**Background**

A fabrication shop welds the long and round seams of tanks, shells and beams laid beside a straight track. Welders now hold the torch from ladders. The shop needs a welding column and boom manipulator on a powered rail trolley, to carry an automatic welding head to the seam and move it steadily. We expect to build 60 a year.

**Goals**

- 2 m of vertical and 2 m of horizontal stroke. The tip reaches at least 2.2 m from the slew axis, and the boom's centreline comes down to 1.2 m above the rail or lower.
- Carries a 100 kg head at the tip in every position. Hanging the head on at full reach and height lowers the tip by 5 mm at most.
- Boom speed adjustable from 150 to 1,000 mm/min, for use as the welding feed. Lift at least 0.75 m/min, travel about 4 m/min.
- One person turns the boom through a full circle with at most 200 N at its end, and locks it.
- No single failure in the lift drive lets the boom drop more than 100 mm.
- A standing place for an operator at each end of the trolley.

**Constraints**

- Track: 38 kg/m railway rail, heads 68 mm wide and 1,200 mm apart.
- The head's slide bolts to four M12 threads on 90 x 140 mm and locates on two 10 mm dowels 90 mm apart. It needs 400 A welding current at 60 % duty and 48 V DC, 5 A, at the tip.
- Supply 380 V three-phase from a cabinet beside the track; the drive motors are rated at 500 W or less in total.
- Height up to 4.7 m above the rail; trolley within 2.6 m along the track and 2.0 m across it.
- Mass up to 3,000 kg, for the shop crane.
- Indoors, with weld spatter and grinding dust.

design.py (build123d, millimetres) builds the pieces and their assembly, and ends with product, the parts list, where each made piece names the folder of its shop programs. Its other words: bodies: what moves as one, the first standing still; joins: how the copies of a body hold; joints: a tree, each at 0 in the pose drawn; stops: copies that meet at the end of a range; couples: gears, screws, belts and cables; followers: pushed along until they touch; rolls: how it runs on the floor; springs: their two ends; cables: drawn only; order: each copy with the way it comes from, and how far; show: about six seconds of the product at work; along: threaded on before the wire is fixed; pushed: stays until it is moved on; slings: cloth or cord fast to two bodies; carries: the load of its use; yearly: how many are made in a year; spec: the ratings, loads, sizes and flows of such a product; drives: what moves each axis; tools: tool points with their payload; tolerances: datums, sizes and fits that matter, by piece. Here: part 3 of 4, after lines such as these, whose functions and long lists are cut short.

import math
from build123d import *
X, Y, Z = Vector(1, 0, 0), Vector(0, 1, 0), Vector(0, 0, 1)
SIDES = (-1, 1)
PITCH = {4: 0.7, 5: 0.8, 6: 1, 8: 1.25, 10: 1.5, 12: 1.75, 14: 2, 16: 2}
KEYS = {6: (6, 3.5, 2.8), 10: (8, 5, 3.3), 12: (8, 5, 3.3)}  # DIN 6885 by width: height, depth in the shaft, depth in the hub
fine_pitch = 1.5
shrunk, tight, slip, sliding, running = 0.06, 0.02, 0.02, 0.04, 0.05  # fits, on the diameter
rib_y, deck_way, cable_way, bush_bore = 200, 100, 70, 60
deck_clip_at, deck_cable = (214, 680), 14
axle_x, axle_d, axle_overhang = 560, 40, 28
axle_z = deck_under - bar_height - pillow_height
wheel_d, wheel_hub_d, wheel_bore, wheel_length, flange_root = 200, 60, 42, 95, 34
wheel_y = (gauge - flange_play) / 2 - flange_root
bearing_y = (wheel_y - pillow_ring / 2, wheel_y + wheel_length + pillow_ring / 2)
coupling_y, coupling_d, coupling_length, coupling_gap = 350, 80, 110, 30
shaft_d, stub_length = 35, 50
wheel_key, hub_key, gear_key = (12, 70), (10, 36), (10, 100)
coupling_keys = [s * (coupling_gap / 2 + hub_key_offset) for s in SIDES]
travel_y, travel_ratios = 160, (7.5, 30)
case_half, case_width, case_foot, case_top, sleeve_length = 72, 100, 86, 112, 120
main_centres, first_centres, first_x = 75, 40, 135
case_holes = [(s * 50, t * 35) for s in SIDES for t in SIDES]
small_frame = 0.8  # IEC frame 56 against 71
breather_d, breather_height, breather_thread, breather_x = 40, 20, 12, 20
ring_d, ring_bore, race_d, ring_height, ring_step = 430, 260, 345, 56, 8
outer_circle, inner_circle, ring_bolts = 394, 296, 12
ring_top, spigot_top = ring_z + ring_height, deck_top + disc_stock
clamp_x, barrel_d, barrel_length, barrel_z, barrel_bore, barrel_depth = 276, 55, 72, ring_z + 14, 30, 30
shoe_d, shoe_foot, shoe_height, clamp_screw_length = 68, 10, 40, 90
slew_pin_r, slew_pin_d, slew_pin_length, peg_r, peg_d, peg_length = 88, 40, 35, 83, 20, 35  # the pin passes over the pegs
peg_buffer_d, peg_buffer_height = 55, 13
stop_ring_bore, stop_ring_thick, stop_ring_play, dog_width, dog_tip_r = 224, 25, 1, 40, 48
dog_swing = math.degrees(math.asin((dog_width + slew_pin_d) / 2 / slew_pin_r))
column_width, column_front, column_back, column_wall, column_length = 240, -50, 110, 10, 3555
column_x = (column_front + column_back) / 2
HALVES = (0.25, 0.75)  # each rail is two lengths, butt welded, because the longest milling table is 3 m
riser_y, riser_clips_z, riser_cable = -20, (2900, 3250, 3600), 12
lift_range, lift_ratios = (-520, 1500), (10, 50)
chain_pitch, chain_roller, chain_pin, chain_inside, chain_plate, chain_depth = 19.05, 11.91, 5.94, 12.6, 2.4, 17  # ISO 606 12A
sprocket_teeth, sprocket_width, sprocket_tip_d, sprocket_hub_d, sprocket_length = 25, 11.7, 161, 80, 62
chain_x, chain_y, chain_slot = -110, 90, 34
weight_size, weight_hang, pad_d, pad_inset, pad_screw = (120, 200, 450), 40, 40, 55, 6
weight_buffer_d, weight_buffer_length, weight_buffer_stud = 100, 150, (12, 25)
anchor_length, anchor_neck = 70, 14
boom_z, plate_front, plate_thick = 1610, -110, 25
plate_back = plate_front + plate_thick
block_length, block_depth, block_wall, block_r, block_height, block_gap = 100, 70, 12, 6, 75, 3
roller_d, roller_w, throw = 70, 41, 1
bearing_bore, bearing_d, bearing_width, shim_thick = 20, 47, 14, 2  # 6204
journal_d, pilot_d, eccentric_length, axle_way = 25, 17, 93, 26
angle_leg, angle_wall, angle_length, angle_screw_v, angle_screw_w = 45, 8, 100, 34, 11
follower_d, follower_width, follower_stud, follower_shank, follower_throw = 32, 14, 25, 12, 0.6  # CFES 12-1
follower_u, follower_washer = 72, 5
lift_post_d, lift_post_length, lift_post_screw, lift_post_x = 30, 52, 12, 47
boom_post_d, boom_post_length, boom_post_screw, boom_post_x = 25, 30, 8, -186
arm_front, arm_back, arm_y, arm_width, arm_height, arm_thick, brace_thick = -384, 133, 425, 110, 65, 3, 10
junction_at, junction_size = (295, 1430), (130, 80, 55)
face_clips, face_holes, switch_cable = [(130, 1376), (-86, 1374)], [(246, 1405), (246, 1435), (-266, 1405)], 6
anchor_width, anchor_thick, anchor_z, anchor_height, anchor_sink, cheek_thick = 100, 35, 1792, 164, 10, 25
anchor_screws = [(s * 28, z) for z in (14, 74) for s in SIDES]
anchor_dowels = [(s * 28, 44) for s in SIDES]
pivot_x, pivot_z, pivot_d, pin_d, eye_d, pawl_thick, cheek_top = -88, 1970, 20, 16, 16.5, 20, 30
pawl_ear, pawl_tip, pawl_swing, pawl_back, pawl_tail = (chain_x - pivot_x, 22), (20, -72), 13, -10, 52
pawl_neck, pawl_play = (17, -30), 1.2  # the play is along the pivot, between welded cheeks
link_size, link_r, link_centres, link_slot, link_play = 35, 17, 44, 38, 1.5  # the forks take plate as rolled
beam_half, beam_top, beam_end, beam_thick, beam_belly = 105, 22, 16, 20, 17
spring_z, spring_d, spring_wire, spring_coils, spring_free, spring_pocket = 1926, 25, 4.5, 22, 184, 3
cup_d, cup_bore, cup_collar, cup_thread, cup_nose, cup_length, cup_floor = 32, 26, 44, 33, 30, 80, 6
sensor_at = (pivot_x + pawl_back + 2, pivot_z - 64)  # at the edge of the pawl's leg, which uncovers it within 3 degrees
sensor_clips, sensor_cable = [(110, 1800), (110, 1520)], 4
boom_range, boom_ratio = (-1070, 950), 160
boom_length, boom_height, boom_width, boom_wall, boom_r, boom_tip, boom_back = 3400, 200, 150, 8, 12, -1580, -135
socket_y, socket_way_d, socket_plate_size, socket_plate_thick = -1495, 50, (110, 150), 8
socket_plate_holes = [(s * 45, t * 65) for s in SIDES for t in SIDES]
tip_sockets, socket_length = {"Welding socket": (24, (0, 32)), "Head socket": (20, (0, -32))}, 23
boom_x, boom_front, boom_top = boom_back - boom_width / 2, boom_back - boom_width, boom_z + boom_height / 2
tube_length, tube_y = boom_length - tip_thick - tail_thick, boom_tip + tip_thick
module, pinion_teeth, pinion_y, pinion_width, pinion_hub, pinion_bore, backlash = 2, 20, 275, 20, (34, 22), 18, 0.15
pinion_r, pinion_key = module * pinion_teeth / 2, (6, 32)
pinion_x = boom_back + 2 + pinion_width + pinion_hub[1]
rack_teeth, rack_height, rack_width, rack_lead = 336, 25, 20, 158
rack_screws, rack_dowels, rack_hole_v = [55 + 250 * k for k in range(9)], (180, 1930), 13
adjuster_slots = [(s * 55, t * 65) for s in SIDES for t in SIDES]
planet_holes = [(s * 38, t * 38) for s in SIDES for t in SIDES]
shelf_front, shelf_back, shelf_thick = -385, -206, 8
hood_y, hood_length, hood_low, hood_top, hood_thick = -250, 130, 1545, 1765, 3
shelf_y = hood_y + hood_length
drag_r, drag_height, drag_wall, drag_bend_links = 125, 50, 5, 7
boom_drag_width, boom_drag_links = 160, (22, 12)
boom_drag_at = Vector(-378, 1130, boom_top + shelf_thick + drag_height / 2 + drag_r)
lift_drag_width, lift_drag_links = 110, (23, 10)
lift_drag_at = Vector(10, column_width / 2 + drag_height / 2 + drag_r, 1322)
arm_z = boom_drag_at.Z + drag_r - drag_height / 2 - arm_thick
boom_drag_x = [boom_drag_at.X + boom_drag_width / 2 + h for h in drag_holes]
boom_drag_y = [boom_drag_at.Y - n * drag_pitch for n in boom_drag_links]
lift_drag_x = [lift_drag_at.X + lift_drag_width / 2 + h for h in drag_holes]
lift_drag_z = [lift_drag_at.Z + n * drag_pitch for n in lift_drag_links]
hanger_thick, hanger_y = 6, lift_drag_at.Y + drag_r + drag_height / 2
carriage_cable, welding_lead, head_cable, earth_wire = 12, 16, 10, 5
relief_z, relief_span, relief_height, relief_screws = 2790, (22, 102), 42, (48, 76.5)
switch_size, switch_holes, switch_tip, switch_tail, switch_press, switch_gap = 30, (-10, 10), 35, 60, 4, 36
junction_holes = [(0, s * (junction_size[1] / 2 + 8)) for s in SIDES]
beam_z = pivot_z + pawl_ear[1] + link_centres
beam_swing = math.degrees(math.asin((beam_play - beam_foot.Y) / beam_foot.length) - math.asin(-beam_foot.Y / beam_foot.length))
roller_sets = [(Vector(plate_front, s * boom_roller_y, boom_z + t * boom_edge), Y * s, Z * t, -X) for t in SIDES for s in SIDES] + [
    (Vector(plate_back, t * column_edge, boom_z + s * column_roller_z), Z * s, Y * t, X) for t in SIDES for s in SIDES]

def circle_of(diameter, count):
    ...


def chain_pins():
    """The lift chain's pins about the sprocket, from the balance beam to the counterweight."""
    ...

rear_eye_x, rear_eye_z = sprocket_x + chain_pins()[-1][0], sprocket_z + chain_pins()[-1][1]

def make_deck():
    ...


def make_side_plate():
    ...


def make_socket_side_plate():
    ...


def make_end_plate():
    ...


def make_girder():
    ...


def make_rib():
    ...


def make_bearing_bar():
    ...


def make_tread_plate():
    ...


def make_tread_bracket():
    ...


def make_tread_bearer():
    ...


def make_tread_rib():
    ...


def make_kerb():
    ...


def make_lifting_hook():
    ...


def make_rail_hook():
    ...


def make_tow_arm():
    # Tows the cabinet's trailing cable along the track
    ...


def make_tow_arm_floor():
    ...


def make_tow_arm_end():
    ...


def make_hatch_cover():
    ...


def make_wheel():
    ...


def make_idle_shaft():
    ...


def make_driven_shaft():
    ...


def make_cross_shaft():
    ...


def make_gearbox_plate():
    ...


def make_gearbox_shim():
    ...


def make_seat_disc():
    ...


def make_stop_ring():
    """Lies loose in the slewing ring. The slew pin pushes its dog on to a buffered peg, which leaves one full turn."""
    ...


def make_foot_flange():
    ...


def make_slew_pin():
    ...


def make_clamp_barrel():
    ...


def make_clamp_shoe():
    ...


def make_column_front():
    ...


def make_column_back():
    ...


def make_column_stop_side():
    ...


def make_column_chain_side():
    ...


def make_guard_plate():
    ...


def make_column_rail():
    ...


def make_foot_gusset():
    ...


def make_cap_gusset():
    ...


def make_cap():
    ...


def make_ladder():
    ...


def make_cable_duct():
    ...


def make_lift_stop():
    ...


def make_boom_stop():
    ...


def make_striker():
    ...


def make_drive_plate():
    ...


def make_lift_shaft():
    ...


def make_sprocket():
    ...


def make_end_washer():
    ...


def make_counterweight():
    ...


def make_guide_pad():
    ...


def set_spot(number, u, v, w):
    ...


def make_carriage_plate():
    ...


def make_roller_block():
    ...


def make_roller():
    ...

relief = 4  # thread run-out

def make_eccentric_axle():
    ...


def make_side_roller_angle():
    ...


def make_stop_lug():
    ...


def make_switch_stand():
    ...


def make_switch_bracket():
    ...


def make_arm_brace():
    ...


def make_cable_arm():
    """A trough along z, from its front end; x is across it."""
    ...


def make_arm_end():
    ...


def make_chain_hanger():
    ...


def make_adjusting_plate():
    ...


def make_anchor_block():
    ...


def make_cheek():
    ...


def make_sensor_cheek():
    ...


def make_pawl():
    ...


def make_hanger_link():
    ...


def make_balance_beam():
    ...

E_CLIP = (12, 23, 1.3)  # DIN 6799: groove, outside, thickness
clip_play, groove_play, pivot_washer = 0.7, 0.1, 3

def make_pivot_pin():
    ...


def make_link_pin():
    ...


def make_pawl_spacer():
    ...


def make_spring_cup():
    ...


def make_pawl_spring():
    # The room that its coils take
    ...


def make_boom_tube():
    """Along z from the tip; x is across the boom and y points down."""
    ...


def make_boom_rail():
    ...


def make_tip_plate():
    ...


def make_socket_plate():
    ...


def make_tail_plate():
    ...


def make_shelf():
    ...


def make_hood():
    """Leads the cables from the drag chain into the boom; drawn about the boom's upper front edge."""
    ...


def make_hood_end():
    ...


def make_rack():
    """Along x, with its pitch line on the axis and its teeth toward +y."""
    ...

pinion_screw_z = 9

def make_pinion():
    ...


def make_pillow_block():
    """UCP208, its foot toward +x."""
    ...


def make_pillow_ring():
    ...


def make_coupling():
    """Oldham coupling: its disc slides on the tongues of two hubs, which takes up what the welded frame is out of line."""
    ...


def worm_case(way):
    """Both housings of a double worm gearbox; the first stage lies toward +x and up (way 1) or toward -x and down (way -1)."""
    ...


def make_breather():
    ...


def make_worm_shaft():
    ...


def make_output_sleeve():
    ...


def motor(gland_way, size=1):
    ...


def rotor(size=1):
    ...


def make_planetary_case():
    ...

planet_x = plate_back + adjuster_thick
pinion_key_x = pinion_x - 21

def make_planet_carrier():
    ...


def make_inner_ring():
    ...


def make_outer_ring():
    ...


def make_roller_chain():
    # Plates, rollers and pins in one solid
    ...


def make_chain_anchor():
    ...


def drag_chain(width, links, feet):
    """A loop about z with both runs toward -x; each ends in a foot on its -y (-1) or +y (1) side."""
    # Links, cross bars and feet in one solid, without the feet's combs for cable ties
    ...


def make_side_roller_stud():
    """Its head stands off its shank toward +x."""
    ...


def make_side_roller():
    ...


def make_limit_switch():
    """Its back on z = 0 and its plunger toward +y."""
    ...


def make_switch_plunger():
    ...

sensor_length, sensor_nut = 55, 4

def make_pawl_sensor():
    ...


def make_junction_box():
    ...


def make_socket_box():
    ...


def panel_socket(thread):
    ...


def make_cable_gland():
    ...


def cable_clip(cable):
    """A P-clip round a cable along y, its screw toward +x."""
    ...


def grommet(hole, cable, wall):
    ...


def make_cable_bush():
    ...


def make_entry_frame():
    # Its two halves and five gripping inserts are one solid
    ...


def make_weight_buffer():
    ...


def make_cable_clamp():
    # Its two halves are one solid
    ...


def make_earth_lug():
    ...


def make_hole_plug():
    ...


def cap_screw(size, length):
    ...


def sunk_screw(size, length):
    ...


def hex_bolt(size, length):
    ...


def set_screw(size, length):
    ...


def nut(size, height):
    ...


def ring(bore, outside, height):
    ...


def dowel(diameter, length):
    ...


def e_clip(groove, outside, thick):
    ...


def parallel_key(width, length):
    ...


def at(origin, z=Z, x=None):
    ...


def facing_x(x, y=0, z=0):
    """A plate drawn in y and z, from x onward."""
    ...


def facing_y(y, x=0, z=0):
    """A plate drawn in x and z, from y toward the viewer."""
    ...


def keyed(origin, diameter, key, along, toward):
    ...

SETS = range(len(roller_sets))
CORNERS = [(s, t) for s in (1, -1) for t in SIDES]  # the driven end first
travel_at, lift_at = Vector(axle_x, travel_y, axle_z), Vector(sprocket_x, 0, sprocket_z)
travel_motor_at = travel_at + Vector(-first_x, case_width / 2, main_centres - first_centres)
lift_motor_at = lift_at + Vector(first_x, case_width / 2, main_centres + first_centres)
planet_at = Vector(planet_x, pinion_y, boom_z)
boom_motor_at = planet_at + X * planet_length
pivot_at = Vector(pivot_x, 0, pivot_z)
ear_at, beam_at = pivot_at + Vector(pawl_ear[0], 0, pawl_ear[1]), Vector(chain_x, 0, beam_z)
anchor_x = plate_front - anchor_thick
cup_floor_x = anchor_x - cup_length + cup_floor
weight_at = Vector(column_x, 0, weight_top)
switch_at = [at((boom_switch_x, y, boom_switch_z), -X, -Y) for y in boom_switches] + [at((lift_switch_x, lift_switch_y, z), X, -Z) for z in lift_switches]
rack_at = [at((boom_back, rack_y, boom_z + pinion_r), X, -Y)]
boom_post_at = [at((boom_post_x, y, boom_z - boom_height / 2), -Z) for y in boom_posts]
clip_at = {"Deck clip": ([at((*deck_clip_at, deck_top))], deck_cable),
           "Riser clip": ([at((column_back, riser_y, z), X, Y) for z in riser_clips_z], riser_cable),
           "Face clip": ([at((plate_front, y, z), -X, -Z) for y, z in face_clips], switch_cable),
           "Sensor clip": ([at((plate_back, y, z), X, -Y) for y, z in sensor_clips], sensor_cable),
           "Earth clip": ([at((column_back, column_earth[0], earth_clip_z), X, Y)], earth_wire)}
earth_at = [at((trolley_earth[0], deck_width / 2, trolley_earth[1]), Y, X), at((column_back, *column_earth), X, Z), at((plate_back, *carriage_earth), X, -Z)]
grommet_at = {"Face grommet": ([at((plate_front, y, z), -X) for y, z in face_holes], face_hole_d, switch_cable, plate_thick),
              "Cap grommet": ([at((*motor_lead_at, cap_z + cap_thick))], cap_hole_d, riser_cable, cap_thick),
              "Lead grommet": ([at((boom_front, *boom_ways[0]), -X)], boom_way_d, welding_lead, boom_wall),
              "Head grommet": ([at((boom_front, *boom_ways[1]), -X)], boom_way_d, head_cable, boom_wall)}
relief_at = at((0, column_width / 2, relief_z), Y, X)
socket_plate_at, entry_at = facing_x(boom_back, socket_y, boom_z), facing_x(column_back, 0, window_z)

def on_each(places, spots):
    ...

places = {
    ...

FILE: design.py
    "Arm end": [facing_x(x, arm_y, arm_z) for x in (arm_front - arm_thick, arm_back)],
    "Chain hanger": [facing_y(hanger_y + hanger_thick, lift_drag_at.X + lift_drag_width / 2, arm_z)],
    "Junction box": [facing_x(plate_back, *junction_at)],
    "Junction box screw": on_each([facing_x(plate_back + 3, *junction_at)], junction_holes),
    "Anchor block": [at((anchor_x, 0, anchor_z), -X, -Y)],
    "Anchor screw": [at((anchor_x + anchor_sink, y, anchor_z + z), -X) for y, z in anchor_screws],
    "Anchor dowel": [at((anchor_x, y, anchor_z + z), X) for y, z in anchor_dowels],
    "Cheek": [facing_y(cheek_thick - anchor_width / 2, pivot_x, pivot_z)],
    "Sensor cheek": [facing_y(anchor_width / 2, pivot_x, pivot_z)],
    "Pawl sensor": [at((sensor_at[0], pawl_thick / 2 + 2, sensor_at[1]), Y)],
    "Sensor nut": [at((sensor_at[0], anchor_width / 2, sensor_at[1]), Y)],
    "Pawl": [facing_y(0, pivot_x, pivot_z)],
    "Pawl spacer": [at(pivot_at + Y * s * (pawl_thick + pawl_play) / 2, Y * s) for s in SIDES],
    "Pivot pin": [at(pivot_at - Y * anchor_width / 2, Y)],
    "Pivot washer": [at(pivot_at + Y * anchor_width / 2, Y)],
    "Pivot clip": [at(pivot_at + Y * (anchor_width / 2 + pivot_washer + clip_play), Y, -Z)],
    "Hanger link": [at(ear_at)],
    "Link pin": [at(ear_at - Y * link_size / 2, Y), at(beam_at - X * link_size / 2, X)],
    "Link clip": [at(ear_at + Y * (link_size / 2 + clip_play), Y, -Z), at(beam_at + X * (link_size / 2 + clip_play), X, -Z)],
    "Balance beam": [facing_x(chain_x - beam_thick / 2, 0, beam_z)],
    "Spring cup": [at((anchor_x, 0, spring_z), -X)],
    "Pawl spring": [at((cup_floor_x, 0, spring_z), X)],
    "Adjusting plate": [facing_x(plate_back, pinion_y, boom_z)],
    "Adjusting washer": on_each([facing_x(planet_x, pinion_y, boom_z)], adjuster_slots),
    "Adjusting screw": on_each([facing_x(planet_x + 2, pinion_y, boom_z)], adjuster_slots),
    "Boom gearbox screw": on_each([at((plate_back, pinion_y, boom_z), -X)], planet_holes),
    "Boom gearbox": [at(planet_at, X)],
    "Boom output": [at(planet_at, X, Z)],
    "Boom motor": [at(boom_motor_at, X, -Z)],
    "Boom rotor": [at(boom_motor_at, X, -Z)],
    "Pinion": [at((pinion_x, pinion_y, boom_z), -X, Z)],
    "Pinion key": [keyed((pinion_key_x, pinion_y, boom_z), pinion_bore, pinion_key, X, Z)],
    "Pinion screw": [at((pinion_x - pinion_screw_z, pinion_y, boom_z - (pinion_bore - slip) / 2 - 8), -Z)],
    "Boom tube": [at((boom_x, tube_y, boom_z), Y, X)],
    "Boom rail": [at((plate_front - roller_w, tube_y + half * tube_length, boom_z + s * boom_height / 2), Y * -s, X) for s in SIDES for half in HALVES],
    "Tip plate": [facing_y(tube_y, boom_x, boom_z)],
    "Tail plate": [facing_y(boom_tip + boom_length, boom_x, boom_z)],
    "Shelf": [at((boom_x, shelf_y, boom_top))],
    "Hood": [facing_y(shelf_y, boom_front, boom_top)],
    "Hood end": [facing_y(hood_y + hood_thick, boom_front, boom_top)],
    "Rack": rack_at,
    "Rack screw": on_each(rack_at, [(x, -rack_hole_v, rack_width) for x in rack_screws]),
    "Rack dowel": on_each(rack_at, [(x, -rack_hole_v, -boom_wall) for x in rack_dowels]),
    "Boom stop": boom_post_at,
    "Boom stop screw": on_each(boom_post_at, [(0, 0, boom_post_length - boom_post_screw)]),
    "Socket plate": [socket_plate_at],
    "Socket plate screw": on_each([socket_plate_at * Pos(0, 0, socket_plate_thick)], socket_plate_holes),
    **{name: [socket_plate_at * Pos(*spot, socket_plate_thick)] for name, (_, spot) in tip_sockets.items()},
    "Drag chain of the boom": [facing_x(*boom_drag_at)],
    "Drag chain of the lift": [at(lift_drag_at, X, -Z)],
    "Shelf screw": [at((x, boom_drag_y[0], boom_top + shelf_thick + drag_wall)) for x in boom_drag_x],
    "Drag chain screw": [at((x, boom_drag_y[1], arm_z + arm_thick + drag_wall)) for x in boom_drag_x] + [
        at((x, y, z), way) for y, z, way in ((column_width / 2 + drag_wall, lift_drag_z[0], Y), (hanger_y - drag_wall, lift_drag_z[1], -Y)) for x in lift_drag_x],
    "Drag chain nut": [at((x, boom_drag_y[1], arm_z), -Z) for x in boom_drag_x],
    **{name: spots for name, (spots, _) in clip_at.items()},
    **{name: spots for name, (spots, *_) in grommet_at.items()},
    "Cable clamp": [relief_at],
    "Cable clamp screw": on_each([relief_at], [(x, 0, relief_height) for x in relief_screws]),
    "Earth lug": earth_at,
    "Earth screw": on_each(earth_at, [(0, 0, 1)]),
    "Clip screw": [place * Pos(max(cable + 2, 10), 0, 2) for spots, cable in clip_at.values() for place in spots],
}


CAP, SUNK, HEX, SET, DOWEL = "ISO4762", "ISO10642", "ISO4017", "ISO4026", "ISO2338"
# Screws that turn with a shaft, or that can't be seen once the machine is built, go in with thread locker
FASTENERS = {
    "Rail hook bolt": (HEX, 10, 25), "Hatch screw": (SUNK, 5, 12), "Socket box screw": (CAP, 6, 16), "Coupling screw": (SET, 8, 12), "Pillow block bolt": (HEX, 14, 40),
    "Travel gearbox screw": (SUNK, 10, 25), "Gearbox plate screw": (CAP, 10, 30), "Inner ring screw": (CAP, 16, 50), "Flange screw": (CAP, 16, 40),
    "Stop peg": (DOWEL, peg_d, peg_length), "Clamp screw": (SET, 16, clamp_screw_length), "Lift stop screw": (CAP, lift_post_screw, 50), "Striker screw": (SUNK, 5, 25),
    "Drive plate screw": (CAP, 10, 35), "Lift gearbox screw": (SUNK, 10, 40), "End screw": (SUNK, 10, 25), "Pad screw": (SUNK, pad_screw, 20), "Angle screw": (CAP, 8, 20),
    "Bracket screw": (CAP, 5, 12), "Switch screw": (CAP, 4, 35), "Junction box screw": (CAP, 5, 12), "Anchor screw": (CAP, 10, 45), "Anchor dowel": (DOWEL, 10, 55),
    "Adjusting screw": (CAP, 10, 30), "Boom gearbox screw": (SUNK, 8, 25), "Pinion screw": (SET, 6, 8), "Rack screw": (SUNK, 6, 30), "Rack dowel": (DOWEL, 6, 28),
    "Boom stop screw": (CAP, boom_post_screw, 30), "Shelf screw": (CAP, 6, 12), "Drag chain screw": (CAP, 6, 14), "Clip screw": (CAP, 5, 10),
    "Cable clamp screw": (CAP, 5, 50), "Earth screw": (CAP, 6, 10), "Switch bolt": (CAP, 4, 40),
    "Angle dowel": (DOWEL, 8, angle_wall + block_wall), "Entry frame screw": (CAP, 5, 25), "Socket plate screw": (SUNK, 5, 16),
}


def placed(name, piece):
    return [place * piece for place in places[name]]


def fasteners(name):
    standard, size, length = FASTENERS[name]
    return placed(name, {CAP: cap_screw, SUNK: sunk_screw, HEX: hex_bolt, SET: set_screw, DOWEL: dowel}[standard](size, length))


if __name__ == "__main__":
    assembly = Compound(children=[
        *placed("Roller chain 12A", make_roller_chain()),  # Roller chain 12A
        *placed("Drag chain of the boom", drag_chain(boom_drag_width, boom_drag_links, (-1, -1))),  # Drag chain of the boom
        *placed("Drag chain of the lift", drag_chain(lift_drag_width, lift_drag_links, (-1, 1))),  # Drag chain of the lift
        *placed("Deck", make_deck()),  # Deck
        *placed("Side plate", make_side_plate()),  # Side plate
        *placed("Socket side plate", make_socket_side_plate()),  # Socket side plate
        *placed("End plate", make_end_plate()),  # End plate
        *placed("Girder", make_girder()),  # Girder
        *placed("Rib", make_rib()),  # Rib
        *placed("Bearing bar", make_bearing_bar()),  # Bearing bar
        *placed("Tread plate", make_tread_plate()),  # Tread plate
        *placed("Tread bracket", make_tread_bracket()),  # Tread bracket
        *placed("Tread bearer", make_tread_bearer()),  # Tread bearer
        *placed("Tread rib", make_tread_rib()),  # Tread rib
        *placed("Kerb", make_kerb()),  # Kerb
        *placed("Lifting hook", make_lifting_hook()),  # Lifting hook
        *placed("Rail hook", make_rail_hook()),  # Rail hook
        *placed("Tow arm", make_tow_arm()),  # Tow arm
        *placed("Tow arm floor", make_tow_arm_floor()),  # Tow arm floor
        *placed("Tow arm end", make_tow_arm_end()),  # Tow arm end
        *placed("Hatch cover", make_hatch_cover()),  # Hatch cover
        *placed("Wheel", make_wheel()),  # Wheel
        *placed("Driven shaft", make_driven_shaft()),  # Driven shaft
        *placed("Idle shaft", make_idle_shaft()),  # Idle shaft
        *placed("Cross shaft", make_cross_shaft()),  # Cross shaft
        *placed("Gearbox plate", make_gearbox_plate()),  # Gearbox plate
        *placed("Gearbox shim", make_gearbox_shim()),  # Gearbox shim
        *placed("Seat disc", make_seat_disc()),  # Seat disc
        *placed("Stop ring", make_stop_ring()),  # Stop ring
        *placed("Foot flange", make_foot_flange()),  # Foot flange
        *placed("Slew pin", make_slew_pin()),  # Slew pin
        *placed("Clamp barrel", make_clamp_barrel()),  # Clamp barrel
        *placed("Clamp shoe", make_clamp_shoe()),  # Clamp shoe
        *placed("Column front", make_column_front()),  # Column front
        *placed("Column back", make_column_back()),  # Column back
        *placed("Column stop side", make_column_stop_side()),  # Column stop side
        *placed("Column chain side", make_column_chain_side()),  # Column chain side
        *placed("Guard plate", make_guard_plate()),  # Guard plate
        *placed("Column rail", make_column_rail()),  # Column rail
        *placed("Foot gusset", make_foot_gusset()),  # Foot gusset
        *placed("Cap", make_cap()),  # Cap
        *placed("Cap gusset", make_cap_gusset()),  # Cap gusset
        *placed("Ladder", make_ladder()),  # Ladder
        *placed("Cable duct", make_cable_duct()),  # Cable duct
        *placed("Lift stop", make_lift_stop()),  # Lift stop
        *placed("Striker", make_striker()),  # Striker
        *placed("Drive plate", make_drive_plate()),  # Drive plate
        *placed("Lift shaft", make_lift_shaft()),  # Lift shaft
        *placed("Sprocket", make_sprocket()),  # Sprocket
        *placed("End washer", make_end_washer()),  # End washer
        *placed("Counterweight", make_counterweight()),  # Counterweight
        *placed("Guide pad", make_guide_pad()),  # Guide pad
        *placed("Carriage plate", make_carriage_plate()),  # Carriage plate
        *placed("Roller block", make_roller_block()),  # Roller block
        *placed("Roller", make_roller()),  # Roller
        *placed("Eccentric axle", make_eccentric_axle()),  # Eccentric axle
        *placed("Side roller angle", make_side_roller_angle()),  # Side roller angle
        *placed("Stop lug", make_stop_lug()),  # Stop lug
        *placed("Switch stand", make_switch_stand()),  # Switch stand
        *placed("Switch bracket", make_switch_bracket()),  # Switch bracket
        *placed("Arm brace", make_arm_brace()),  # Arm brace
        *placed("Cable arm", make_cable_arm()),  # Cable arm
        *placed("Arm end", make_arm_end()),  # Arm end
        *placed("Chain hanger", make_chain_hanger()),  # Chain hanger
        *placed("Anchor block", make_anchor_block()),  # Anchor block
        *placed("Cheek", make_cheek()),  # Cheek
        *placed("Sensor cheek", make_sensor_cheek()),  # Sensor cheek
        *placed("Pawl", make_pawl()),  # Pawl
        *placed("Pawl spacer", make_pawl_spacer()),  # Pawl spacer
        *placed("Pivot pin", make_pivot_pin()),  # Pivot pin
        *placed("Hanger link", make_hanger_link()),  # Hanger link
        *placed("Link pin", make_link_pin()),  # Link pin
        *placed("Balance beam", make_balance_beam()),  # Balance beam
        *placed("Spring cup", make_spring_cup()),  # Spring cup
        *placed("Pawl spring", make_pawl_spring()),  # Pawl spring
        *placed("Adjusting plate", make_adjusting_plate()),  # Adjusting plate
        *placed("Pinion", make_pinion()),  # Pinion
        *placed("Boom tube", make_boom_tube()),  # Boom tube
        *placed("Boom rail", make_boom_rail()),  # Boom rail
        *placed("Tip plate", make_tip_plate()),  # Tip plate
        *placed("Socket plate", make_socket_plate()),  # Socket plate
        *placed("Tail plate", make_tail_plate()),  # Tail plate
        *placed("Shelf", make_shelf()),  # Shelf
        *placed("Hood", make_hood()),  # Hood
        *placed("Hood end", make_hood_end()),  # Hood end
        *placed("Rack", make_rack()),  # Rack
        *placed("Boom stop", make_boom_stop()),  # Boom stop
        *placed("Cable gland", make_cable_gland()),  # Cable gland
        *placed("Socket box", make_socket_box()),  # Socket box
        *placed("Pillow block", make_pillow_block()),  # Pillow block
        *placed("Pillow block ring", make_pillow_ring()),  # Pillow block ring
        *placed("Coupling", make_coupling()),  # Coupling
        *placed("Travel gearbox", worm_case(-1)),  # Travel gearbox
        *placed("Travel output", make_output_sleeve()),  # Travel output
        *placed("Travel worm shaft", make_worm_shaft()),  # Travel worm shaft
        *placed("Travel motor", motor(Y)),  # Travel motor
        *placed("Travel rotor", rotor()),  # Travel rotor
        *placed("Lift gearbox", worm_case(1)),  # Lift gearbox
        *placed("Breather", make_breather()),  # Breather
        *placed("Lift output", make_output_sleeve()),  # Lift output
        *placed("Lift worm shaft", make_worm_shaft()),  # Lift worm shaft
        *placed("Lift motor", motor(Y)),  # Lift motor
        *placed("Lift rotor", rotor()),  # Lift rotor
        *placed("Boom gearbox", make_planetary_case()),  # Boom gearbox
        *placed("Boom output", make_planet_carrier()),  # Boom output
        *placed("Boom motor", motor(-Z, small_frame)),  # Boom motor
        *placed("Boom rotor", rotor(small_frame)),  # Boom rotor
        *placed("Slew inner ring", make_inner_ring()),  # Slew inner ring
        *placed("Slew outer ring", make_outer_ring()),  # Slew outer ring
        *placed("Chain anchor", make_chain_anchor()),  # Chain anchor
        *placed("Side roller stud", make_side_roller_stud()),  # Side roller stud
        *placed("Side roller", make_side_roller()),  # Side roller
        *placed("Limit switch", make_limit_switch()),  # Limit switch
        *placed("Switch plunger", make_switch_plunger()),  # Switch plunger
        *placed("Pawl sensor", make_pawl_sensor()),  # Pawl sensor
        *placed("Sensor nut", nut(12, sensor_nut)),  # Sensor nut
        *placed("Junction box", make_junction_box()),  # Junction box
        *placed("Welding socket", panel_socket(tip_sockets["Welding socket"][0])),  # Welding socket
        *placed("Head socket", panel_socket(tip_sockets["Head socket"][0])),  # Head socket
        *placed("Deck clip", cable_clip(deck_cable)),  # Deck clip
        *placed("Riser clip", cable_clip(riser_cable)),  # Riser clip
        *placed("Face clip", cable_clip(switch_cable)),  # Face clip
        *placed("Sensor clip", cable_clip(sensor_cable)),  # Sensor clip
        *placed("Earth clip", cable_clip(earth_wire)),  # Earth clip
        *placed("Hole plug", make_hole_plug()),  # Hole plug
        *placed("Cable clamp", make_cable_clamp()),  # Cable clamp
        *placed("Cable bush", make_cable_bush()),  # Cable bush
        *placed("Entry frame", make_entry_frame()),  # Entry frame
        *placed("Weight buffer", make_weight_buffer()),  # Weight buffer
        *placed("Peg buffer", ring(peg_d - 0.5, peg_buffer_d, peg_buffer_height)),  # Peg buffer
        *placed("Earth lug", make_earth_lug()),  # Earth lug
        *placed("Face grommet", grommet(*grommet_at["Face grommet"][1:])),  # Face grommet
        *placed("Cap grommet", grommet(*grommet_at["Cap grommet"][1:])),  # Cap grommet
        *placed("Lead grommet", grommet(*grommet_at["Lead grommet"][1:])),  # Lead grommet
        *placed("Head grommet", grommet(*grommet_at["Head grommet"][1:])),  # Head grommet
        *placed("Wheel key", parallel_key(*wheel_key)),  # Wheel key
        *placed("Hub key", parallel_key(*hub_key)),  # Hub key
        *placed("Gearbox key", parallel_key(*gear_key)),  # Gearbox key
        *placed("Pinion key", parallel_key(*pinion_key)),  # Pinion key
        *placed("Roller bearing outer", ring(29.2, bearing_d, bearing_width)),  # Roller bearing outer
        *placed("Roller bearing inner", ring(bearing_bore, 28.6, bearing_width)),  # Roller bearing inner
        *placed("Roller shim", ring(bearing_bore, 28, shim_thick)),  # Roller shim
        *placed("Pillow block washer", ring(15, 28, 2.5)),  # Pillow block washer
        *placed("Side roller washer", ring(13, 24, follower_washer)),  # Side roller washer
        *placed("Axle washer", ring(17, 30, 3)),  # Axle washer
        *placed("Pivot washer", ring(17, 30, pivot_washer)),  # Pivot washer
        *placed("Adjusting washer", ring(10.5, 20, 2)),  # Adjusting washer
        *placed("Axle nut", nut(16, 8)),  # Axle nut
        *placed("Clamp nut", nut(16, 14.8)),  # Clamp nut
        *placed("Side roller nut", nut(12, 10.8)),  # Side roller nut
        *placed("Anchor nut", nut(10, 8.4)),  # Anchor nut

        *placed("Drag chain nut", nut(6, 5.2)),  # Drag chain nut
        *placed("Switch nut", nut(4, 5)),  # Switch nut
        *placed("Pivot clip", e_clip(*E_CLIP)),  # Pivot clip
        *placed("Link clip", e_clip(*E_CLIP)),  # Link clip
        *fasteners("Rail hook bolt"),  # Rail hook bolt
        *fasteners("Hatch screw"),  # Hatch screw
        *fasteners("Socket box screw"),  # Socket box screw
        *fasteners("Coupling screw"),  # Coupling screw
        *fasteners("Pillow block bolt"),  # Pillow block bolt
        *fasteners("Travel gearbox screw"),  # Travel gearbox screw
        *fasteners("Gearbox plate screw"),  # Gearbox plate screw
        *fasteners("Inner ring screw"),  # Inner ring screw
        *fasteners("Flange screw"),  # Flange screw
        *fasteners("Stop peg"),  # Stop peg
        *fasteners("Clamp screw"),  # Clamp screw
        *fasteners("Lift stop screw"),  # Lift stop screw
        *fasteners("Striker screw"),  # Striker screw
        *fasteners("Drive plate screw"),  # Drive plate screw
        *fasteners("Lift gearbox screw"),  # Lift gearbox screw
        *fasteners("End screw"),  # End screw
        *fasteners("Pad screw"),  # Pad screw
        *fasteners("Angle screw"),  # Angle screw
        *fasteners("Angle dowel"),  # Angle dowel
        *fasteners("Bracket screw"),  # Bracket screw
        *fasteners("Switch screw"),  # Switch screw
        *fasteners("Switch bolt"),  # Switch bolt
        *fasteners("Junction box screw"),  # Junction box screw
        *fasteners("Anchor screw"),  # Anchor screw
        *fasteners("Anchor dowel"),  # Anchor dowel
        *fasteners("Adjusting screw"),  # Adjusting screw
        *fasteners("Boom gearbox screw"),  # Boom gearbox screw
        *fasteners("Pinion screw"),  # Pinion screw
        *fasteners("Rack screw"),  # Rack screw
        *fasteners("Rack dowel"),  # Rack dowel
        *fasteners("Boom stop screw"),  # Boom stop screw
        *fasteners("Shelf screw"),  # Shelf screw
        *fasteners("Drag chain screw"),  # Drag chain screw
        *fasteners("Cable clamp screw"),  # Cable clamp screw
        *fasteners("Entry frame screw"),  # Entry frame screw
        *fasteners("Socket plate screw"),  # Socket plate screw
        *fasteners("Earth screw"),  # Earth screw
        *fasteners("Clip screw"),  # Clip screw
    ])


# ---------------------------------------------------------------- pieces

RED, DARK, BLACK, BRIGHT, ZINC, OILED, OLIVE, GREY = "#e2152c paint", "#4b4d4f paint", "#26282a paint", "steel", "zinc steel", "blackened steel", "#8e9c66 paint", "#b4b4b2 paint"
S235, S355, C45, CRMO = "mild steel S235", "structural steel S355", "steel C45", "alloy steel 42CrMo4"
MADE = [
    (S235, DARK, ["Deck", "Side plate", "Socket side plate", "End plate", "Girder", "Rib", "Bearing bar", "Tread plate", "Tread bracket", "Tread bearer", "Tread rib", "Kerb",
                  "Tow arm", "Tow arm floor", "Tow arm end", "Hatch cover", "Gearbox plate"]),
    (S355, DARK, ["Lifting hook", "Rail hook"]),
    (S235, RED, ["Foot flange", "Column back", "Column stop side", "Column chain side", "Guard plate", "Foot gusset", "Cap", "Cap gusset", "Cable duct", "Striker", "Drive plate", "Carriage plate",
                 "Roller block", "Side roller angle", "Switch stand", "Arm brace", "Cable arm", "Arm end", "Chain hanger", "Adjusting plate",
                 "Boom tube", "Tip plate", "Socket plate", "Tail plate", "Shelf", "Hood", "Hood end"]),
    (S235, BLACK, ["Column front"]),
    (S355, BLACK, ["Ladder"]),
    (S355, RED, ["Slew pin", "Stop lug"]),
    (S355, BRIGHT, ["Stop ring"]),
    (S235, "#b39a7e paint", ["Seat disc"]),
    (S235, "#8a735c paint", ["Switch bracket"]),
    (S235, BRIGHT, ["Clamp barrel", "Gearbox shim"]),
    (S235, ZINC, ["Clamp shoe", "End washer", "Spring cup"]),
    (S355, ZINC, ["Anchor block", "Cheek", "Sensor cheek", "Hanger link", "Balance beam"]),
    (C45, BRIGHT, ["Column rail", "Boom rail", "Driven shaft", "Idle shaft", "Cross shaft", "Lift shaft", "Sprocket", "Rack"]),
    (C45, OILED, ["Wheel", "Lift stop", "Boom stop"]),
    (CRMO, BRIGHT, ["Roller", "Pinion", "Pawl"]),
    (CRMO, ZINC, ["Eccentric axle", "Pivot pin", "Link pin"]),
    ("cast iron", BLACK, ["Counterweight"]),
    ("acetal (POM)", "white plastic", ["Guide pad"]),
    ("phosphor bronze", "bronze", ["Pawl spacer"]),
    ("spring steel", BRIGHT, ["Pawl spring"]),
]


def thread(male, size, start, end, pitch=None):
    return {"male": male, "d": size, "pitch": pitch or PITCH[size], "from": start, "to": end}


def unit(name, finish, grams, material="steel", threads=()):
    return {"bought": name, "finish": finish, "material": material, "grams": grams, **({"threads": list(threads)} if threads else {})}


def worm_gearmotor(axis, ratios, rating, kw, rpm, way, finish):
    name = f"double worm gearbox {math.prod(ratios):g}:1, {rating} N m, hollow shaft {shaft_d}, with brake motor IEC 71 {kw} kW 380 V {rpm} rpm"
    face = -case_foot if way > 0 else case_top
    threads = [thread(False, 10, (x, y, face), (x, y, face + way * 18)) for x, y in case_holes]
    if way > 0:
        threads.append(thread(False, breather_thread, (breather_x, 0, case_top), (breather_x, 0, case_top - 10), fine_pitch))
    return {f"{axis} gearbox": unit(name, finish, 9000, "aluminium A380", threads), f"{axis} output": unit(name, BRIGHT, 3200), f"{axis} worm shaft": unit(name, BRIGHT, 1000),
            f"{axis} motor": unit(name, GREY, 6000, "aluminium A380"), f"{axis} rotor": unit(name, BRIGHT, 2500)}


PLANETARY = f"planetary gearbox {boom_ratio}:1, 60 N m, with inverter motor IEC 56 0.06 kW 380 V 1400 rpm"
RING = f"four-point ball slewing ring {ring_d} x {ring_bore} x {ring_height} with lip seals, centring diameters H8 and h8"
SIDE_ROLLER = f"eccentric stud-type track roller CFES 12-1, {follower_d} x {follower_width}, stud M12 x 1.5 with hexagon socket"
SWITCH = "limit switch EN 50047 with roller plunger, 24 V 3 A"
pieces = {
    **{name: {"folder": name.lower().replace(" ", "_"), "material": material, "finish": finish} for material, finish, names in MADE for name in names},
    **{name: {"bought": f"{standard} {'' if standard == DOWEL else 'M'}{size}x{length}"} for name, (standard, size, length) in FASTENERS.items()},
    **{name: {"bought": standard} for name, standard in {
        "Axle washer": "ISO7089 M16", "Adjusting washer": "ISO7089 M10", "Axle nut": "ISO4035 M16", "Clamp nut": "ISO4032 M16", "Side roller nut": "ISO4032 M12x1.5", "Pillow block washer": "ISO7089 M14",
        "Anchor nut": "ISO4032 M10", "Drag chain nut": "ISO4032 M6", "Switch nut": "ISO10511 M4", "Pivot washer": "ISO7089 M16", "Pivot clip": "DIN6799 12", "Link clip": "DIN6799 12",
        "Roller bearing outer": "BEARING 6204", "Roller bearing inner": "BEARING 6204"}.items()},
    **{name: {"bought": f"parallel key DIN 6885 A {width} x {KEYS[width][0]} x {length}", "material": "steel", "finish": BRIGHT}
       for name, (width, length) in {"Wheel key": wheel_key, "Hub key": hub_key, "Gearbox key": gear_key, "Pinion key": pinion_key}.items()},
    **{name: unit(f"P-clip for {cable} mm cable", ZINC, cable // 2 + 1) for name, (_, cable) in clip_at.items()},
    **worm_gearmotor("Travel", travel_ratios, 300, 0.25, 1420, -1, GREY),
    **worm_gearmotor("Lift", lift_ratios, 380, 0.18, 900, 1, OLIVE),
    "Breather": unit("gearbox breather M12 x 1.5", "black plastic", 15, "PA6", [thread(True, breather_thread, (0, 0, 0), (0, 0, -8), fine_pitch)]),
    "Boom gearbox": unit(PLANETARY, BLACK, 5500, threads=[thread(False, 8, (x, y, 0), (x, y, 14)) for x, y in planet_holes]),
    "Boom output": unit(PLANETARY, BRIGHT, 900),
    "Boom motor": unit(PLANETARY, BLACK, 2600, "aluminium A380"),
    "Boom rotor": unit(PLANETARY, BRIGHT, 900),
    "Slew inner ring": unit(RING, BRIGHT, 13500),
    "Slew outer ring": unit(RING, BRIGHT, 17500, threads=[thread(False, 16, (x, y, ring_height), (x, y, ring_height - 32)) for x, y in circle_of(outer_circle, ring_bolts)]),
    "Pillow block": unit("pillow block bearing UCP208", "#2f5d8c paint", 1550, "cast iron"),
    "Pillow block ring": unit("pillow block bearing UCP208", BRIGHT, 400),
    "Coupling": unit(f"steel Oldham coupling {coupling_d} x {coupling_length}, keyed bores {shaft_d}, 160 N m, 3 mm offset", OILED, 3400,
                     threads=[thread(False, 8, (coupling_d / 2, 0, z), (shaft_d / 2 + KEYS[hub_key[0]][2], 0, z)) for z in coupling_keys]),
    "Peg buffer": unit(f"polyurethane buffer ring {peg_d} x {peg_buffer_d} x {peg_buffer_height}, 92 Shore A", "#c8742a plastic", 32, "TPU"),
    "Weight buffer": unit(f"cellular polyurethane crane buffer {weight_buffer_d} x {weight_buffer_length}, 2 kJ, stud M12", "#c9a95a plastic", 700, "TPU",
                          [thread(True, weight_buffer_stud[0], (0, 0, 0), (0, 0, -weight_buffer_stud[1]))]),
    "Side roller stud": unit(SIDE_ROLLER, BRIGHT, 45, threads=[thread(True, 12, (0, 0, follower_stud), (0, 0, follower_shank), fine_pitch)]),
    "Side roller washer": unit(f"spacer washer 13 x 24 x {follower_washer}", ZINC, 12),
    "Side roller": unit(SIDE_ROLLER, BRIGHT, 60),
    "Roller shim": unit(f"support washer DIN 988 {bearing_bore} x 28 x {shim_thick}", BRIGHT, 5),
    "Roller chain 12A": unit(f"roller chain ISO 606 12A-1, {len(chain_pins()) - 1} links, 31 kN", "#4d443e paint", 4400),
    "Chain anchor": unit("chain anchor bolt for 12A-1, M10", ZINC, 60, threads=[thread(True, 10, (0, 0, -anchor_length), (0, 0, -anchor_neck))]),
    "Drag chain of the boom": unit(f"drag chain {drag_height} x {boom_drag_width}, R{drag_r}, with end feet", "#55585a plastic", 2600, "PA6-GF30"),
    "Drag chain of the lift": unit(f"drag chain {drag_height} x {lift_drag_width}, R{drag_r}, with end feet", "#3c3e40 plastic", 2200, "PA6-GF30"),
    "Limit switch": unit(SWITCH, "#8fb4cf paint", 110, "zinc"),
    "Switch plunger": unit(SWITCH, BRIGHT, 12),
    "Pawl sensor": unit("inductive proximity switch M12 x 1, 24 V, 4 mm", "chrome", 25, "brass", [thread(True, 12, (0, 0, 0), (0, 0, sensor_length - 10), 1)]),
    "Sensor nut": unit("lock nut M12 x 1", "chrome", 5, "brass", [thread(False, 12, (0, 0, 0), (0, 0, sensor_nut), 1)]),
    "Junction box": unit("junction box 130 x 80 x 55 IP65 with glands, 20 terminals 500 V 16 A and earth terminal", GREY, 550, "aluminium A380"),
    "Socket box": unit("terminal box 240 x 120 x 70 with 46-pole socket 500 V 16 A, earth terminal and insulated welding socket 400 A", DARK, 2400, "aluminium A380"),
    "Cable gland": unit("cable gland M25 x 1.5", "black plastic", 14, "PA6", [thread(True, 25, (0, 0, 0), (0, 0, -8), fine_pitch)]),
    **{name: unit(f"grommet for {cable} mm cable in a {hole} mm hole", "black rubber", 4, "rubber NBR") for name, (_, hole, cable, _) in grommet_at.items()},
    "Cable clamp": unit("split cable clamp for 12, 16 and 10 mm cables", "black plastic", 60, "PP"),
    "Cable bush": unit(f"cable bush, bore {bush_bore}, for a {cable_way} mm hole", "black rubber", 45, "rubber NBR"),
    "Entry frame": unit("split cable entry frame with five strain relief inserts, for a cut-out of 112 x 36", "black plastic", 110, "PA6"),
    "Earth lug": unit("ring terminal M6 for 6 mm2 earth wire", "copper", 3, "copper"),
    "Hole plug": unit(f"hole plug {axle_way}", "#e2152c plastic", 3, "TPE"),
    **{name: unit(kind, "black plastic", 50, "brass", [thread(True, tip_sockets[name][0], (0, 0, 0), (0, 0, -socket_length), fine_pitch)])
       for name, kind in {"Welding socket": "insulated welding panel socket 400 A", "Head socket": "panel socket 12-pole 48 V 5 A with earthed shell"}.items()},
}
for plated in ("Axle washer", "Axle nut", "Clamp screw", "Clamp nut", "Side roller nut", "Anchor nut", "Anchor screw", "End screw"):
    pieces[plated]["finish"] = ZINC
pieces["Clamp barrel"]["threads"] = [thread(False, 16, (0, 0, barrel_depth), (0, 0, barrel_length))]
pieces["Eccentric axle"]["threads"] = [thread(True, 16, (0, 0, eccentric_length), (0, 0, block_depth - 1 + relief))]
pieces["Counterweight"]["threads"] = [thread(False, 10, (rear_eye_x - column_x, s * chain_y, 0), (rear_eye_x - column_x, s * chain_y, -34)) for s in SIDES]
pieces["Sensor cheek"]["threads"] = [thread(False, 12, *[(sensor_at[0] - pivot_x, sensor_at[1] - pivot_z, z) for z in (0, cheek_thick)], 1)]
pieces["Spring cup"]["threads"] = [thread(True, cup_thread, (0, 0, -cup_nose), (0, 0, -3), fine_pitch)]
pieces["Anchor block"]["threads"] = [thread(False, cup_thread, (0, spring_z - anchor_z, 0), (0, spring_z - anchor_z, -anchor_thick), fine_pitch)]


# ---------------------------------------------------------------- bodies and joints

def some(name, *numbers):
    return [f"{name}-{n}" for n in numbers]


def every(*names):
    return [f"{name}-{n + 1}" for name in names for n in range(len(places[name]))]


def pairs(first, second, how):
    """Joins each of the first copies to the second, or to its own one of the second."""
    return [[a, b, how] for a, b in zip(first, [second] * len(first) if isinstance(second, str) else second)]


def of_set(number, *names):
    """The copies that belong to one roller set."""
    return [f"{name}-{number * count + n + 1}" for name in names for count in [len(places[name]) // len(SETS)] for n in range(count)]


trolley_frame = ["Deck", "Girder", "Rib", "Bearing bar", "End plate", "Side plate", "Socket side plate", "Lifting hook", "Tread bracket", "Tread bearer", "Tread rib", "Tread plate", "Kerb",
                 "Tow arm", "Tow arm floor", "Tow arm end", "Seat disc"]
column_frame = ["Foot flange", "Slew pin", "Clamp barrel", "Column front", "Column back", "Column stop side", "Column chain side", "Guard plate", "Column rail", "Foot gusset", "Cap", "Cap gusset", "Ladder",
                "Cable duct"]
carriage_frame = ["Carriage plate", "Roller block", "Stop lug", "Switch stand", "Arm brace", "Cable arm", "Arm end", "Chain hanger"]
boom_frame = ["Boom tube", "Boom rail", "Tip plate", "Tail plate", "Shelf", "Hood", "Hood end"]
anchor_frame = ["Anchor block", "Cheek", "Sensor cheek"]
# The lift chains and the drag chains run between bodies; each is listed with one of them
bodies = {
    "trolley": every(*trolley_frame),
    "driven axle": every("Driven shaft", "Cross shaft", "Coupling", "Coupling screw", "Travel output") + some("Wheel", 1, 2) + some("Wheel key", 1, 2)
    + some("Hub key", 1, 2, 3, 4) + some("Gearbox key", 1) + some("Pillow block ring", 1, 2, 3, 4),
    **{f"idle wheel {k}": [f"Wheel-{k + 2}", f"Idle shaft-{k}", f"Wheel key-{k + 2}", *some("Pillow block ring", 2 * k + 3, 2 * k + 4)] for k in (1, 2)},
    **{name.lower(): every(name) for name in ("Travel worm shaft", "Travel rotor", "Lift worm shaft", "Lift rotor", "Boom rotor", "Stop ring", "Pawl")},
    "column": every(*column_frame, "Slew outer ring", "Flange screw", "Clamp shoe", "Lift stop", "Lift stop screw", "Drive plate", "Drive plate screw", "Lift gearbox",
                    "Lift gearbox screw", "Breather", "Lift motor", "Riser clip", "Earth clip", "Cap grommet", "Cable clamp", "Cable clamp screw", "Entry frame", "Entry frame screw")
    + some("Striker", 3, 4) + some("Striker screw", 5, 6, 7, 8) + some("Clip screw", 2, 3, 4, 9)
    + every("Roller chain 12A") + some("Drag chain screw", 3, 4) + ["Earth lug-2", "Earth screw-2", "Cable bush-4", "Hole plug-5"],
    # The lock nut is eased before its screw is turned; the shoe lies loose in its barrel and is counted with the column
    **{f"clamp {k}": [f"Clamp screw-{k}", f"Clamp nut-{k}"] for k in (1, 2)},
    "sprockets": every("Lift output", "Lift shaft", "Sprocket", "End washer", "End screw") + some("Hub key", 5, 6) + some("Gearbox key", 2),
    "counterweight": every("Counterweight", "Weight buffer", "Guide pad", "Pad screw") + some("Chain anchor", 3, 4) + some("Anchor nut", 5, 6),
    # The eccentric axles and studs and the adjusting plate are set with their nuts and screws eased; they stand here at their middle
    "carriage": every(*carriage_frame, *anchor_frame, "Roller bearing inner", "Roller shim", "Eccentric axle", "Axle washer", "Axle nut", "Side roller angle", "Angle screw", "Angle dowel",
                      "Side roller stud", "Side roller washer", "Side roller nut", "Switch bracket", "Bracket screw", "Limit switch", "Switch screw", "Switch bolt", "Switch nut", "Junction box", "Junction box screw", "Anchor screw",
                      "Anchor dowel", "Pawl sensor", "Sensor nut", "Pawl spacer", "Pivot pin", "Pivot washer", "Pivot clip", "Spring cup", "Pawl spring", "Adjusting plate", "Adjusting washer", "Adjusting screw",
                      "Boom gearbox screw", "Boom gearbox", "Boom motor", "Face clip", "Sensor clip", "Face grommet", "Drag chain of the boom", "Drag chain of the lift", "Drag chain nut")
    + some("Hole plug", 1, 2, 3, 4) + some("Clip screw", 5, 6, 7, 8) + some("Drag chain screw", 1, 2, 5, 6) + ["Earth lug-3", "Earth screw-3"],
    **{f"roller {k + 1}": of_set(k, "Roller", "Roller bearing outer") for k in SETS},
    **{f"side roller {k + 1}": [name] for k, name in enumerate(every("Side roller"))},
    **{f"plunger {k + 1}": [name] for k, name in enumerate(every("Switch plunger"))},
    "hanger": every("Hanger link", "Link pin", "Link clip"),
    "balance beam": every("Balance beam") + some("Chain anchor", 1, 2) + some("Anchor nut", 1, 2, 3, 4),
    "pinion": every("Boom output", "Pinion", "Pinion key", "Pinion screw"),
    "boom": every(*boom_frame, "Rack", "Rack screw", "Rack dowel", "Boom stop", "Boom stop screw", "Shelf screw", "Lead grommet", "Head grommet", "Socket plate", "Socket plate screw", *tip_sockets)
    + some("Striker", 1, 2) + some("Striker screw", 1, 2, 3, 4),
}

# The welds are MAG seams. Each piece is listed with what carries it, and is also welded to the other plates of its frame that it meets
joins = [
    *pairs(every("Girder", "Rib", "Bearing bar", "End plate", "Side plate", "Socket side plate", "Tow arm", "Seat disc"), "Deck-1", "weld"),
    *pairs(every("Lifting hook", "Tread bracket", "Tread rib"), some("End plate", 1, 1, 2, 2) * 3, "weld"),
    *pairs(every("Tread rib"), some("Tread bearer", 2, 2, 4, 4), "weld"),
    *pairs(every("Tread bearer") * 2, some("Tread bracket", 1, 1, 3, 3, 2, 2, 4, 4), "weld"),
    *pairs(every("Tread bearer"), some("Tread plate", 1, 1, 2, 2), "weld"),
    *pairs(some("Tread bracket", 1, 2), "Kerb-1", "weld"),
    *pairs(every("Tow arm floor", "Tow arm end"), "Tow arm-1", "weld"),
    *pairs(every("Slew pin", "Clamp barrel", "Column front", "Column back", "Column stop side", "Column chain side", "Foot gusset"), "Foot flange-1", "weld"),
    *pairs(every("Column stop side", "Column chain side", "Ladder", "Cap"), "Column front-1", "weld"),
    *pairs(every("Column stop side", "Column chain side", "Cable duct", "Cap"), "Column back-1", "weld"),
    *pairs(every("Column front", "Column stop side", "Column chain side"), "Guard plate-1", "weld"),
    *pairs(every("Column rail"), [side for side in every("Column stop side", "Column chain side") for _ in HALVES], "weld"),
    *pairs(some("Column rail", 1, 3) + some("Boom rail", 1, 3), some("Column rail", 2, 4) + some("Boom rail", 2, 4), "weld"),
    *pairs(every("Cap gusset"), "Cap-1", "weld"),
    *pairs(every("Roller block", "Switch stand", "Arm brace"), "Carriage plate-1", "weld"),
    *pairs(every("Stop lug"), some("Roller block", 5, 6), "weld"),
    *pairs(every("Arm brace", "Arm end", "Chain hanger"), "Cable arm-1", "weld"),
    *pairs(every("Cheek", "Sensor cheek"), "Anchor block-1", "weld"),
    *pairs(every(*boom_frame[1:]), "Boom tube-1", "weld"),
    ["Hood end-1", "Hood-1", "weld"],
    *pairs(every("Wheel"), every("Driven shaft", "Idle shaft"), "press"),
    *pairs(every("Pillow block ring"), [shaft for shaft in every("Driven shaft", "Idle shaft") for _ in bearing_y], "press"),  # a light press; their own grub screws lock them
    *pairs(every("Roller bearing outer"), [roller for roller in every("Roller") for _ in SIDES], "press"),
    *pairs(some("Hole plug", 1, 2, 3, 4) + every("Face grommet", "Anchor dowel"), "Carriage plate-1", "press"),
    *pairs(every("Angle dowel"), [housing for housing in every("Roller block") for _ in SIDES], "press"),
    *pairs(every("Cable bush") + ["Hole plug-5"], ["Socket side plate-1", "Rib-2", "Seat disc-1", "Foot flange-1", "Foot flange-1"], "press"),
    *pairs(every("Peg buffer"), every("Stop peg"), "press"),
    *pairs(every("Rack dowel", "Lead grommet", "Head grommet"), "Boom tube-1", "press"),
    *pairs(every("Stop peg"), "Seat disc-1", "press"),
    ["Cap grommet-1", "Cap-1", "press"],
]


def joint(name, kind, on, moves, point, axis, **more):
    return {"name": name, "type": kind, "on": on, "moves": moves, "at": point, "axis": axis, **more}


def spindle(name, on, point, axis):
    return joint(name, "hinge", on, name, point, axis)


release = 180  # half a turn frees a slew clamp; the screw has no stop there
unclamped = {"clamp 1": release, "clamp 2": release}
joints = [
    joint("travel", "hinge", "trolley", "driven axle", travel_at, Y),
    joint("slew", "hinge", "trolley", "column", Z * ring_top, Z, range=(-180, 180), after=unclamped, holds_by=["Clamp shoe-1", "Seat disc-1"]),
    joint("lift", "slide", "column", "carriage", (plate_back + roller_w, 0, boom_z), Z, range=lift_range),
    joint("boom", "slide", "carriage", "boom", (plate_front - roller_w, 0, boom_z), -Y, range=boom_range),
    *[spindle(f"idle wheel {k + 1}", "trolley", (-axle_x, t * (wheel_y + wheel_length / 2), axle_z), Y) for k, t in enumerate(SIDES)],
    spindle("travel worm shaft", "trolley", travel_at + Z * main_centres, X),
    spindle("travel rotor", "trolley", travel_motor_at, Y),
    joint("stop ring", "hinge", "trolley", "stop ring", Z * (spigot_top + stop_ring_thick / 2), Z, range=(-dog_swing, dog_swing), lifts_off=True),
    *[joint(f"clamp {k + 1}", "screw", "column", f"clamp {k + 1}", (s * clamp_x, 0, barrel_z + barrel_length), Z, range=(0, release), pitch=PITCH[16]) for k, s in enumerate(SIDES)],
    spindle("sprockets", "column", lift_at, Y),
    spindle("lift worm shaft", "column", lift_at + Z * main_centres, X),
    spindle("lift rotor", "column", lift_motor_at, Y),
    joint("counterweight", "slide", "column", "counterweight", weight_at - Z * weight_size[2] / 2, Z, range=(-lift_range[1], -lift_range[0])),
    joint("pawl", "hinge", "carriage", "pawl", pivot_at, -Y, range=(0, pawl_swing), holds_by="load"),
    joint("hanger", "hinge", "pawl", "hanger", ear_at, Y, slack=True, holds_by="load"),
    joint("balance beam", "hinge", "hanger", "balance beam", beam_at, X, range=(-beam_swing, beam_swing), holds_by="load"),
    spindle("pinion", "carriage", planet_at, X),
    spindle("boom rotor", "carriage", boom_motor_at, X),
    *[spindle(f"roller {k + 1}", "carriage", set_spot(k, throw, roller_d / 2, roller_w), roller_sets[k][3]) for k in SETS],
    *[spindle(f"side roller {k + 1}", "carriage", (place * Pos(0, 0, -follower_width / 2)).position, roller_sets[k // 2][2]) for k, place in enumerate(places["Side roller"])],
    *[joint(f"plunger {k + 1}", "slide", "carriage", f"plunger {k + 1}", (place * Pos(0, 10, switch_size / 2)).position, place.y_axis.direction, range=(-6, 0)) for k, place in enumerate(switch_at)],
]


def rolling(name, number, copy, axis, arm):
    """A roller that its rail turns; arm leads from its axis to where they touch."""
    drive, run, rail = ("boom", -Y, f"Boom rail-{number + 1}") if number < 4 else ("lift", Z, f"Column rail-{number // 2 * 2 - 3}")
    return {"follows": name, "drive": drive, "ratio": math.degrees(run.dot(axis.cross(arm)) / arm.dot(arm)), "between": [copy, rail], "friction": True}


def geared(follows, drive, ratio, follower, driver):
    return {"follows": follows, "drive": drive, "ratio": ratio, "between": [f"{follower}-1", f"{driver}-1"], "unit": True}


sprocket_ratio = 360 / (sprocket_teeth * chain_pitch)
couples = [
    geared("travel worm shaft", "travel", travel_ratios[1], "Travel worm shaft", "Travel output"),
    geared("travel rotor", "travel worm shaft", travel_ratios[0], "Travel rotor", "Travel worm shaft"),
    {"follows": "sprockets", "drive": "lift", "ratio": sprocket_ratio, "between": ["Sprocket-1", "Chain anchor-1"], "belt": "Roller chain 12A-1"},
    {"follows": "counterweight", "drive": "sprockets", "ratio": -1 / sprocket_ratio, "between": ["Chain anchor-4", "Sprocket-2"], "belt": "Roller chain 12A-2"},
    geared("lift worm shaft", "sprockets", lift_ratios[1], "Lift worm shaft", "Lift output"),
    geared("lift rotor", "lift worm shaft", lift_ratios[0], "Lift rotor", "Lift worm shaft"),
    {"follows": "pinion", "drive": "boom", "ratio": math.degrees(1 / pinion_r), "between": ["Pinion-1", "Rack-1"]},
    geared("boom rotor", "pinion", boom_ratio, "Boom rotor", "Boom output"),
    *[rolling(f"roller {k + 1}", k, f"Roller-{k + 1}", out, away * -roller_d / 2) for k, (_, _, away, out) in enumerate(roller_sets)],
    *[rolling(f"side roller {2 * k + n + 1}", k, f"Side roller-{2 * k + n + 1}", away, out * -s * follower_d / 2) for k, (_, _, away, out) in enumerate(roller_sets) for n, s in enumerate(SIDES)],
]


# ---------------------------------------------------------------- order of assembly

def put(copies, way=None, travel=300):
    return {"put": copies, "from": way, "travel": travel} if way is not None else {"put": copies}


def fit(copies, travel=80):
    """Each copy from where its own z points: screws, nuts, washers."""
    ways = {}
    for copy in copies:
        name, number = copy.rsplit("-", 1)
        ways.setdefault(tuple(round(v) for v in places[name][int(number) - 1].z_axis.direction), []).append(copy)
    return [put(group, way, travel) for way, group in ways.items()]


def singly(copies, way, travel=300):
    return [put([copy], way, travel) for copy in copies]


def group(name, steps, way, travel):
    return [{"group": name, "steps": steps}, put([f"@{name}"], way, travel)]


def gearmotor(axis):
    return every(*[f"{axis} {part}" for part in ("gearbox", "output", "worm shaft", "motor", "rotor") if f"{axis} {part}" in places])


def wheel_set(k, shaft):
    out = Y * CORNERS[k][1]
    return [put([shaft]), put([f"Wheel key-{k + 1}"], Z, 30), put([f"Wheel-{k + 1}"], out, 250),
            *[put(some("Pillow block", n) + some("Pillow block ring", n), out * s, 250) for n, s in ((2 * k + 1, -1), (2 * k + 2, 1))]]


def roller_steps(k):
    _, _, away, out = roller_sets[k]
    bearings = list(zip(of_set(k, "Roller bearing outer"), of_set(k, "Roller bearing inner")))
    shims = of_set(k, "Roller shim")
    return [*group(f"roller {k + 1}", [put(of_set(k, "Roller")), put(list(bearings[0]), -out, 30), put(shims[:1], out, 30), put(list(bearings[1]), out, 30)], away, 100),
            put(shims[1:], away, 70), put(of_set(k, "Eccentric axle"), -out, 130)]


def side_roller_steps(k):
    away = roller_sets[k][2]
    rollers = zip(of_set(k, "Side roller stud"), of_set(k, "Side roller"))
    return [*group(f"side rollers {k + 1}", [put(of_set(k, "Side roller angle")), *[put(list(pair), -away, 40) for pair in rollers], *fit(of_set(k, "Side roller washer"), 30),
                                             *fit(of_set(k, "Side roller nut"), 30)], away, 30),
            *fit(of_set(k, "Angle dowel"), 40), *fit(of_set(k, "Angle screw"), 40)]


order = [
    put(every("Deck")), put(every("Girder"), -Z), put(every("Rib"), -Z), put(every("Bearing bar"), -Z), put(every("End plate"), -Z),
    put(every("Side plate", "Socket side plate"), -Z),
    *[step for k, s in enumerate((1, -1)) for step in (
        put(some("Lifting hook", 2 * k + 1, 2 * k + 2) + some("Tread bracket", 2 * k + 1, 2 * k + 2), X * s, 100), put(some("Tread bearer", 2 * k + 1, 2 * k + 2), Z, 100))],
    put(every("Tread rib"), -Z, 100), put(every("Tread plate"), Z, 100), put(every("Kerb"), X, 100), put(every("Tow arm floor", "Seat disc"), Z, 120),
    put(every("Tow arm"), Z, 120), put(every("Tow arm end"), Y, 50), *fit(some("Cable bush", 1, 2, 3), 40), put(every("Rail hook"), -Z, 150), *fit(every("Rail hook bolt"), 40),
    *group("driven axle", [
        put(gearmotor("Travel")), put(every("Gearbox plate"), Z, 50), *fit(every("Travel gearbox screw")), *fit(every("Gearbox shim"), 20),
        *group("cross shaft", [put(every("Cross shaft")), put(some("Gearbox key", 1), Z, 30), put(some("Hub key", 2, 3), Z, 30)], Y, 700),
        *[step for k, t in enumerate(SIDES) for step in (
            put([f"Coupling-{k + 1}"], Y * t, 100),
            *group(f"driven wheel {k + 1}", [*wheel_set(k, f"Driven shaft-{k + 1}"), put([f"Hub key-{3 * k + 1}"], Z, 30)], Y * t, 100))],
        *fit(every("Coupling screw"), 30)], -Z, 300),
    *[step for k in (1, 2) for step in group(f"idle wheel {k}", wheel_set(k + 1, f"Idle shaft-{k}"), -Z, 300)],
    *fit(every("Pillow block washer"), 250), *fit(every("Pillow block bolt", "Gearbox plate screw"), 250),
    put(every("Hatch cover"), Z, 50), *fit(every("Socket box")), *fit(every("Hatch screw", "Cable gland", "Socket box screw")),
    put(every("Slew inner ring", "Slew outer ring"), Z, 100), *fit(every("Inner ring screw", "Stop peg"), 100), *fit(every("Peg buffer", "Stop ring"), 100),
